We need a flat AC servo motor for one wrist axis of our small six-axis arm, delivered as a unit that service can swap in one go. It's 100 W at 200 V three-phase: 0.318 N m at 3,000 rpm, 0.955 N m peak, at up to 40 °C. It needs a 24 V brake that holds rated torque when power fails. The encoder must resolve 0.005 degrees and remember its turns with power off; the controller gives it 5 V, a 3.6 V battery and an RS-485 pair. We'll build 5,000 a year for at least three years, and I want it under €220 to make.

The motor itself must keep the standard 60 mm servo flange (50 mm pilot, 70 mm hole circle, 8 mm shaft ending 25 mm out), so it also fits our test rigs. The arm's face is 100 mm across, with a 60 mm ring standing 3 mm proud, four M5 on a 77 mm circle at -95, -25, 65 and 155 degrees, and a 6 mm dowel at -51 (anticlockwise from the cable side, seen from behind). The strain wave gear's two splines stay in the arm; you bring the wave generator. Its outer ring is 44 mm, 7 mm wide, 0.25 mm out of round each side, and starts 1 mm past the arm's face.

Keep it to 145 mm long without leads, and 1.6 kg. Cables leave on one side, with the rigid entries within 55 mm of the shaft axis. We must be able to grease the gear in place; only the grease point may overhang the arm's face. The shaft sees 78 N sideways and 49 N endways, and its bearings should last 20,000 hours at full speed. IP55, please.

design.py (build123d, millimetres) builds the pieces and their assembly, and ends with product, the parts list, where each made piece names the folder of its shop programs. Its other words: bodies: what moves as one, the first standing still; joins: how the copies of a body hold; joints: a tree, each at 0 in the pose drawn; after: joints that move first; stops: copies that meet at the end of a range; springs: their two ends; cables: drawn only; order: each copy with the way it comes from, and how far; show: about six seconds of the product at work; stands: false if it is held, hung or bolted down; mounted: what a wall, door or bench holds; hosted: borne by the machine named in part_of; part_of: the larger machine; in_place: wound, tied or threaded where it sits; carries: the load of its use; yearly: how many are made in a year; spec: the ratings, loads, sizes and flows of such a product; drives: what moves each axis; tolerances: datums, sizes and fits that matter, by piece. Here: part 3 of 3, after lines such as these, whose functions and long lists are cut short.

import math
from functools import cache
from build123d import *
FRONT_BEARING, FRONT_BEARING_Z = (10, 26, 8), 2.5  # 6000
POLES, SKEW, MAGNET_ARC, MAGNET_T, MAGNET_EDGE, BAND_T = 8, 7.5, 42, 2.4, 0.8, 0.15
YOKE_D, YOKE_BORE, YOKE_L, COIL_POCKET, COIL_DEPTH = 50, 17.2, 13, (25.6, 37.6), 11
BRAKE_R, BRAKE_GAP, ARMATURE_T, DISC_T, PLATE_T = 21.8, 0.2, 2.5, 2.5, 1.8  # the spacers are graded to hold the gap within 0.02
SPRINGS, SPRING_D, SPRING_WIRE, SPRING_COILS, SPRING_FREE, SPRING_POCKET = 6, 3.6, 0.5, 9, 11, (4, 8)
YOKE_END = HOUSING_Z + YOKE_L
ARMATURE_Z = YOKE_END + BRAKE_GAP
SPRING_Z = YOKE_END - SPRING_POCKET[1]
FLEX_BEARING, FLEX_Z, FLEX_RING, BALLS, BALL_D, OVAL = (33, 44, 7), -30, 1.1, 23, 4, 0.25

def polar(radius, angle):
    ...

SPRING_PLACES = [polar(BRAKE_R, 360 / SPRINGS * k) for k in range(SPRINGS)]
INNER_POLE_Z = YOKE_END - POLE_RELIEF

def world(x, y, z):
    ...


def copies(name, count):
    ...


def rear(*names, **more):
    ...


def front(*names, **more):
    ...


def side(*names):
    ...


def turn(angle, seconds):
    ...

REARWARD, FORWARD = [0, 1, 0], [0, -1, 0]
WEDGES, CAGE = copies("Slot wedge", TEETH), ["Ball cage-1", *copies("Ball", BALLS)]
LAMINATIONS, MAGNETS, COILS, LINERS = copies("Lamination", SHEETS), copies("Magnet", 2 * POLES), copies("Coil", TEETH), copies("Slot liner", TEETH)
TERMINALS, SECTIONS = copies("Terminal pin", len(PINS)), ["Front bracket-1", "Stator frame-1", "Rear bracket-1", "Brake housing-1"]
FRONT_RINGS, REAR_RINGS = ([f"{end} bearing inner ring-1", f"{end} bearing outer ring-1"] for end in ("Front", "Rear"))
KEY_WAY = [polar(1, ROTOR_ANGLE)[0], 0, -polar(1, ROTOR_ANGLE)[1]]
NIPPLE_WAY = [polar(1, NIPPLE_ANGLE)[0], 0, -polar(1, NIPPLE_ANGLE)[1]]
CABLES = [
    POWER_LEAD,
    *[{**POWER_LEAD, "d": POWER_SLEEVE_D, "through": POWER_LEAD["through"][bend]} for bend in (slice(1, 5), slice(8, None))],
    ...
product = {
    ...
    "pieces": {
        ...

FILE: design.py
        "Board screw": {"bought": "ISO7045 M2.5x16"},
        "Hood screw": {"bought": "ISO7045 M2x12", "finish": "nickel"},
        "Hood washer": {"bought": "DIN137 M2", "finish": "nickel"},
        "Earth screw": {"bought": "ISO7045 M3x6"},
        "Brake dowel": {"bought": "ISO2338 2.5x6"},
        "Hub pin": {"bought": "ISO2338 2x6"},
        "Board dowel": {"bought": "ISO2338 2.5x16"},
    },
    # The friction disc also floats along its hub
    "bodies": {
        "frame": ["Stator frame-1", "Adapter-1"],
        "rotor": ["Shaft-1", "Rotor core-1", *MAGNETS, "Magnet band-1", FRONT_RINGS[0], REAR_RINGS[0], "Key-1", "Key-2", "Brake sleeve-1", "Brake hub-1", "Shaft nut-1",
                  "Friction disc-1", "Encoder hub-1", "Hub pin-1", "Hub shim-1", "Code disc-1", "Turn magnet-1", "Hub screw-1", "Cam shim-1", "Cam-1", "Flexible bearing-1", "Front disc-1", "Cam screw-1"],
        "cage": CAGE,
        "outer ring": ["Flexible outer ring-1"],
        "armature": ["Armature-1"],
    },
    # The shaft nut and all screws but the earth screw are also set with medium threadlocker
    "joins": [
        *[[a, b, "glue"] for a, b in zip(LAMINATIONS, LAMINATIONS[1:])],  # bonding varnish
        *[[sheet, "Stator frame-1", "press"] for sheet in LAMINATIONS],  # the warm frame is shrunk on, with retaining compound
        ["Front insulator-1", LAMINATIONS[0], "glue"], ["Rear insulator-1", LAMINATIONS[-1], "glue"],
        *[[paper, "Rear insulator-1", "glue"] for paper in LINERS], *[[paper, liner, "glue"] for paper, liner in zip(WEDGES, LINERS)],
        *[[winding, "Rear insulator-1", "glue"] for winding in COILS], ["Frame liner-1", "Stator frame-1", "glue"],  # impregnating varnish
        *[[to, terminal, how] for terminal in TERMINALS for to, how in (("Rear insulator-1", "overmould"), ("Ring board-1", "solder"))],
        *[[a, b, "glue"] for a, b in zip(SECTIONS, SECTIONS[1:])],  # flange sealant, which the pry slots break; the screws hold these joints
        ["Rotor core-1", "Shaft-1", "press"], *[[pole, "Rotor core-1", "glue"] for pole in MAGNETS], ["Magnet band-1", MAGNETS[0], "tie"],  # wound over all sixteen and cured
        [FRONT_RINGS[0], "Shaft-1", "press"], [REAR_RINGS[0], "Shaft-1", "press"], ["Shaft seal-1", "Front bracket-1", "press"], ["Dust seal-1", "Brake housing-1", "press"],
        ["Brake dowel-1", "Rear bracket-1", "press"], ["Hub pin-1", "Encoder hub-1", "press"], *[[dowel, "Brake housing-1", "press"] for dowel in copies("Board dowel", 2)],
        ["Brake coil-1", "Brake yoke-1", "glue"], ["Lead sleeve-1", "Brake yoke-1", "glue"], ["Brake socket-1", "Brake yoke-1", "glue"],  # potted
        ["Lamp-1", "Encoder base-1", "glue"], ["Code disc-1", "Encoder hub-1", "glue"], ["Turn magnet-1", "Code disc-1", "glue"],
        ["Detector-1", "Encoder board-1", "solder"], ["Board socket-1", "Encoder board-1", "solder"], ["Lamp socket-1", "Encoder board-1", "solder"], ["Phase socket-1", "Ring board-1", "solder"],
        *[[f"{lead} plug-1", f"{lead} socket-1", "press"] for lead in ("Board", "Lamp", "Phase", "Brake")],
        ["Notch edging-1", "Encoder cover-1", "glue"], ["Cable bush-1", "Encoder hood-1", "snap"],
        ["Label-1", "Stator frame-1", "glue"], ["Flexible bearing-1", "Cam-1", "press"],
    ],
    # Six springs apply the brake with 40 N, 0.48 N m; its coil pulls with 150 N, and when hot and at 21.6 V with 49 N at a worn gap of 0.3
    "joints": [
        {"name": "brake", "type": "slide", "on": "frame", "moves": "armature", "at": world(0, 0, ARMATURE_Z), "axis": FORWARD, "range": [0, BRAKE_GAP]},
        {"name": "shaft", "type": "hinge", "on": "frame", "moves": "rotor", "at": world(0, 0, FRONT_BEARING_Z), "axis": FORWARD, "after": {"brake": BRAKE_GAP}},
        *[{"name": part, "type": "hinge", "on": "rotor", "moves": part, "at": world(0, 0, FLEX_Z + FLEX_BEARING[2] / 2), "axis": FORWARD} for part in ("cage", "outer ring")],
    ],
    "stops": [{"joint": "brake", "at": 0, "between": ["Armature-1", "Friction disc-1"]}, {"joint": "brake", "at": BRAKE_GAP, "between": ["Armature-1", "Brake yoke-1"]}],
    "springs": [{"copy": name, "from": ["frame", world(*p, SPRING_Z)], "to": ["armature", world(*p, ARMATURE_Z)]} for name, p in zip(copies("Brake spring", SPRINGS), SPRING_PLACES)],
    "drives": [
        {"joint": "shaft", "by": ["Coil-1", "Magnet-1"], "rated": 0.318, "peak": 0.955, "speed": 18000, "brake": True},  # all twelve coils and sixteen magnets
    ],
    "cables": CABLES,
    "order": [
        {"put": ["Stator frame-1"]},
        {"group": "pinned insulator", "steps": [{"put": ["Rear insulator-1"]}, rear(*TERMINALS)]},  # the pins stand in the mould
        {"group": "stator", "steps": [
            {"put": LAMINATIONS[:1]}, *[rear(sheet) for sheet in LAMINATIONS[1:]], front("Front insulator-1"), rear("@pinned insulator"), rear(*LINERS),
            {"put": COILS, "in_place": "wound"}, rear(*WEDGES), rear("Ring board-1"), rear("Phase socket-1")]},
        front("@stator"), rear("Frame liner-1"),
        {"group": "front end", "steps": [{"put": ["Front bracket-1"]}, rear("Wave washer-1")]},
        front("@front end"),
        {"group": "rotor", "steps": [
            {"put": ["Shaft-1"]}, rear("Rotor core-1"), front(*MAGNETS[:POLES]), rear(*MAGNETS[POLES:]), {"put": ["Magnet band-1"], "in_place": "wound"}, front(*FRONT_RINGS)]},
        rear("@rotor"),
        {"group": "rear end", "steps": [
            {"put": ["Rear bracket-1"]}, front(*REAR_RINGS), front("Bearing retainer-1"), front(*copies("Retainer screw", 3)), rear("Brake dowel-1")]},
        rear("@rear end"), rear(*copies("Tie screw", 4)), front("Shaft seal-1"),
        rear("Brake sleeve-1"), {"put": ["Key-2"], "from": KEY_WAY, "travel": 10}, rear("Brake hub-1"),
        # The brake is built round a mandrel that centres its disc; the gap is gauged, and the release tried at 18 V
        {"group": "brake", "steps": [
            {"put": ["Brake yoke-1"]}, rear("Brake coil-1"), front("Lead sleeve-1"), front("Brake socket-1"), rear(*copies("Brake spacer", 3)), rear(*copies("Brake spring", SPRINGS)),
            rear("Armature-1"), rear("Friction disc-1"), rear("Brake plate-1"), rear(*copies("Plate screw", 3))]},
        rear("@brake"), rear(*copies("Brake screw", 3)), rear("Shaft nut-1"),
        {"group": "housing", "steps": [{"put": ["Brake housing-1"]}, rear(*copies("Board dowel", 2))]},
        rear("@housing"), rear(*copies("Housing screw", 4)), rear("Dust seal-1"),
        {"group": "lamp base", "steps": [{"put": ["Encoder base-1"]}, rear("Lamp-1")]},
        rear("@lamp base"),
        {"group": "pinned hub", "steps": [{"put": ["Encoder hub-1"]}, front("Hub shim-1"), {"put": ["Hub pin-1"], "from": KEY_WAY, "travel": 10}]},
        rear("@pinned hub"), rear("Hub screw-1"),
        # The disc's track is centred within 0.003 under a camera on the turning shaft before its glue is cured; the angles of disc and magnet to the poles are stored in the board
        rear("Code disc-1"), rear("Turn magnet-1"),
        {"group": "board", "steps": [{"put": ["Encoder board-1"]}, front("Detector-1", "Board socket-1"), rear("Lamp socket-1")]},
        rear("@board"), rear(*copies("Board screw", 3)), {"put": ["Lamp plug-1"], "from": [0, 0, -1], "travel": 10}, side("Board plug-1"),
        {"group": "cover", "steps": [{"put": ["Encoder cover-1"]}, side("Notch edging-1")]},
        rear("Cover gasket-1"), rear("@cover"), rear(*copies("Cover screw", 4)),
        {"group": "hood", "steps": [{"put": ["Encoder hood-1"]}, rear("Cable bush-1"), {"put": ["Cable ferrule-1"], "from": [-1, 0, 0], "travel": 15}]},
        side("Hood gasket-1"), side("@hood"), side(*copies("Hood washer", 2)), side(*copies("Hood screw", 2)),
        # The power cable comes with its plugs and lug crimped on, and slides in gasket, plate and loose gland until these are joined through the window
        side("Phase plug-1"), side("Brake plug-1"), side("Earth washer-1"), side("Earth lug-1"), side("Earth screw-1"),
        side("Outlet gasket-1"), side("Outlet plate-1"), side(*copies("Outlet screw", 4)), side("Gland washer-1"), side("Gland-1"),
        {"put": ["Label-1"], "from": [0, 0, 1], "travel": 20},
        {"group": "adapter", "steps": [{"put": ["Adapter-1"]}, rear("O-ring-1"), {"put": ["Grease nipple-1"], "from": NIPPLE_WAY, "travel": 20}]},
        front("Cam shim-1"), {"put": ["Key-1"], "from": KEY_WAY, "travel": 10},
        front("@adapter"), rear(*copies("Motor screw", 4)),
        {"group": "wave generator", "steps": [{"put": ["Cam-1"]}, front("Flexible bearing-1", "Flexible outer ring-1", *CAGE)]},
        front("@wave generator"), front("Front disc-1"), front("Cam screw-1"), rear("Mounting bolt-1"),
        rear("Encoder plug-1"), rear("Power plug-1"),
    ],
    "show": [
        {"move": {"brake": BRAKE_GAP}, "seconds": 0.4},
        turn(1080, 2.4), turn(990, 0.6), turn(0, 2.2),
        {"move": {"brake": 0}, "seconds": 0.4},
    ],
    "carries": [{"on": ["Cam-1"], "newtons": 78}, {"on": ["Front disc-1"], "newtons": 49, "way": REARWARD}],
    "tolerances": {"Brake yoke": {"datums": [[*polar(BRAKE_R, 15), YOKE_END]], "features": [{"at": [(YOKE_BORE + COIL_POCKET[0]) / 4, 0, INNER_POLE_Z], "place": 0.02}]}},
    "stands": False,
    "mounted": ["Adapter-1"],
    "part_of": "wrist of a six-axis robot arm",
    "spec": {
        "grams": 1200,  # an estimate: 0.9 kg of braked motor, 0.2 of adapter and 0.1 of wave generator
        "volts": 200, "watts": 100, "ip": 55,
        "mates": [["Front bracket-1", "PCD 70"], ["Adapter-1", "PCD 77"]],
        "loads": [{"joint": "shaft", "newton_metres": 0.955}],
    },
}
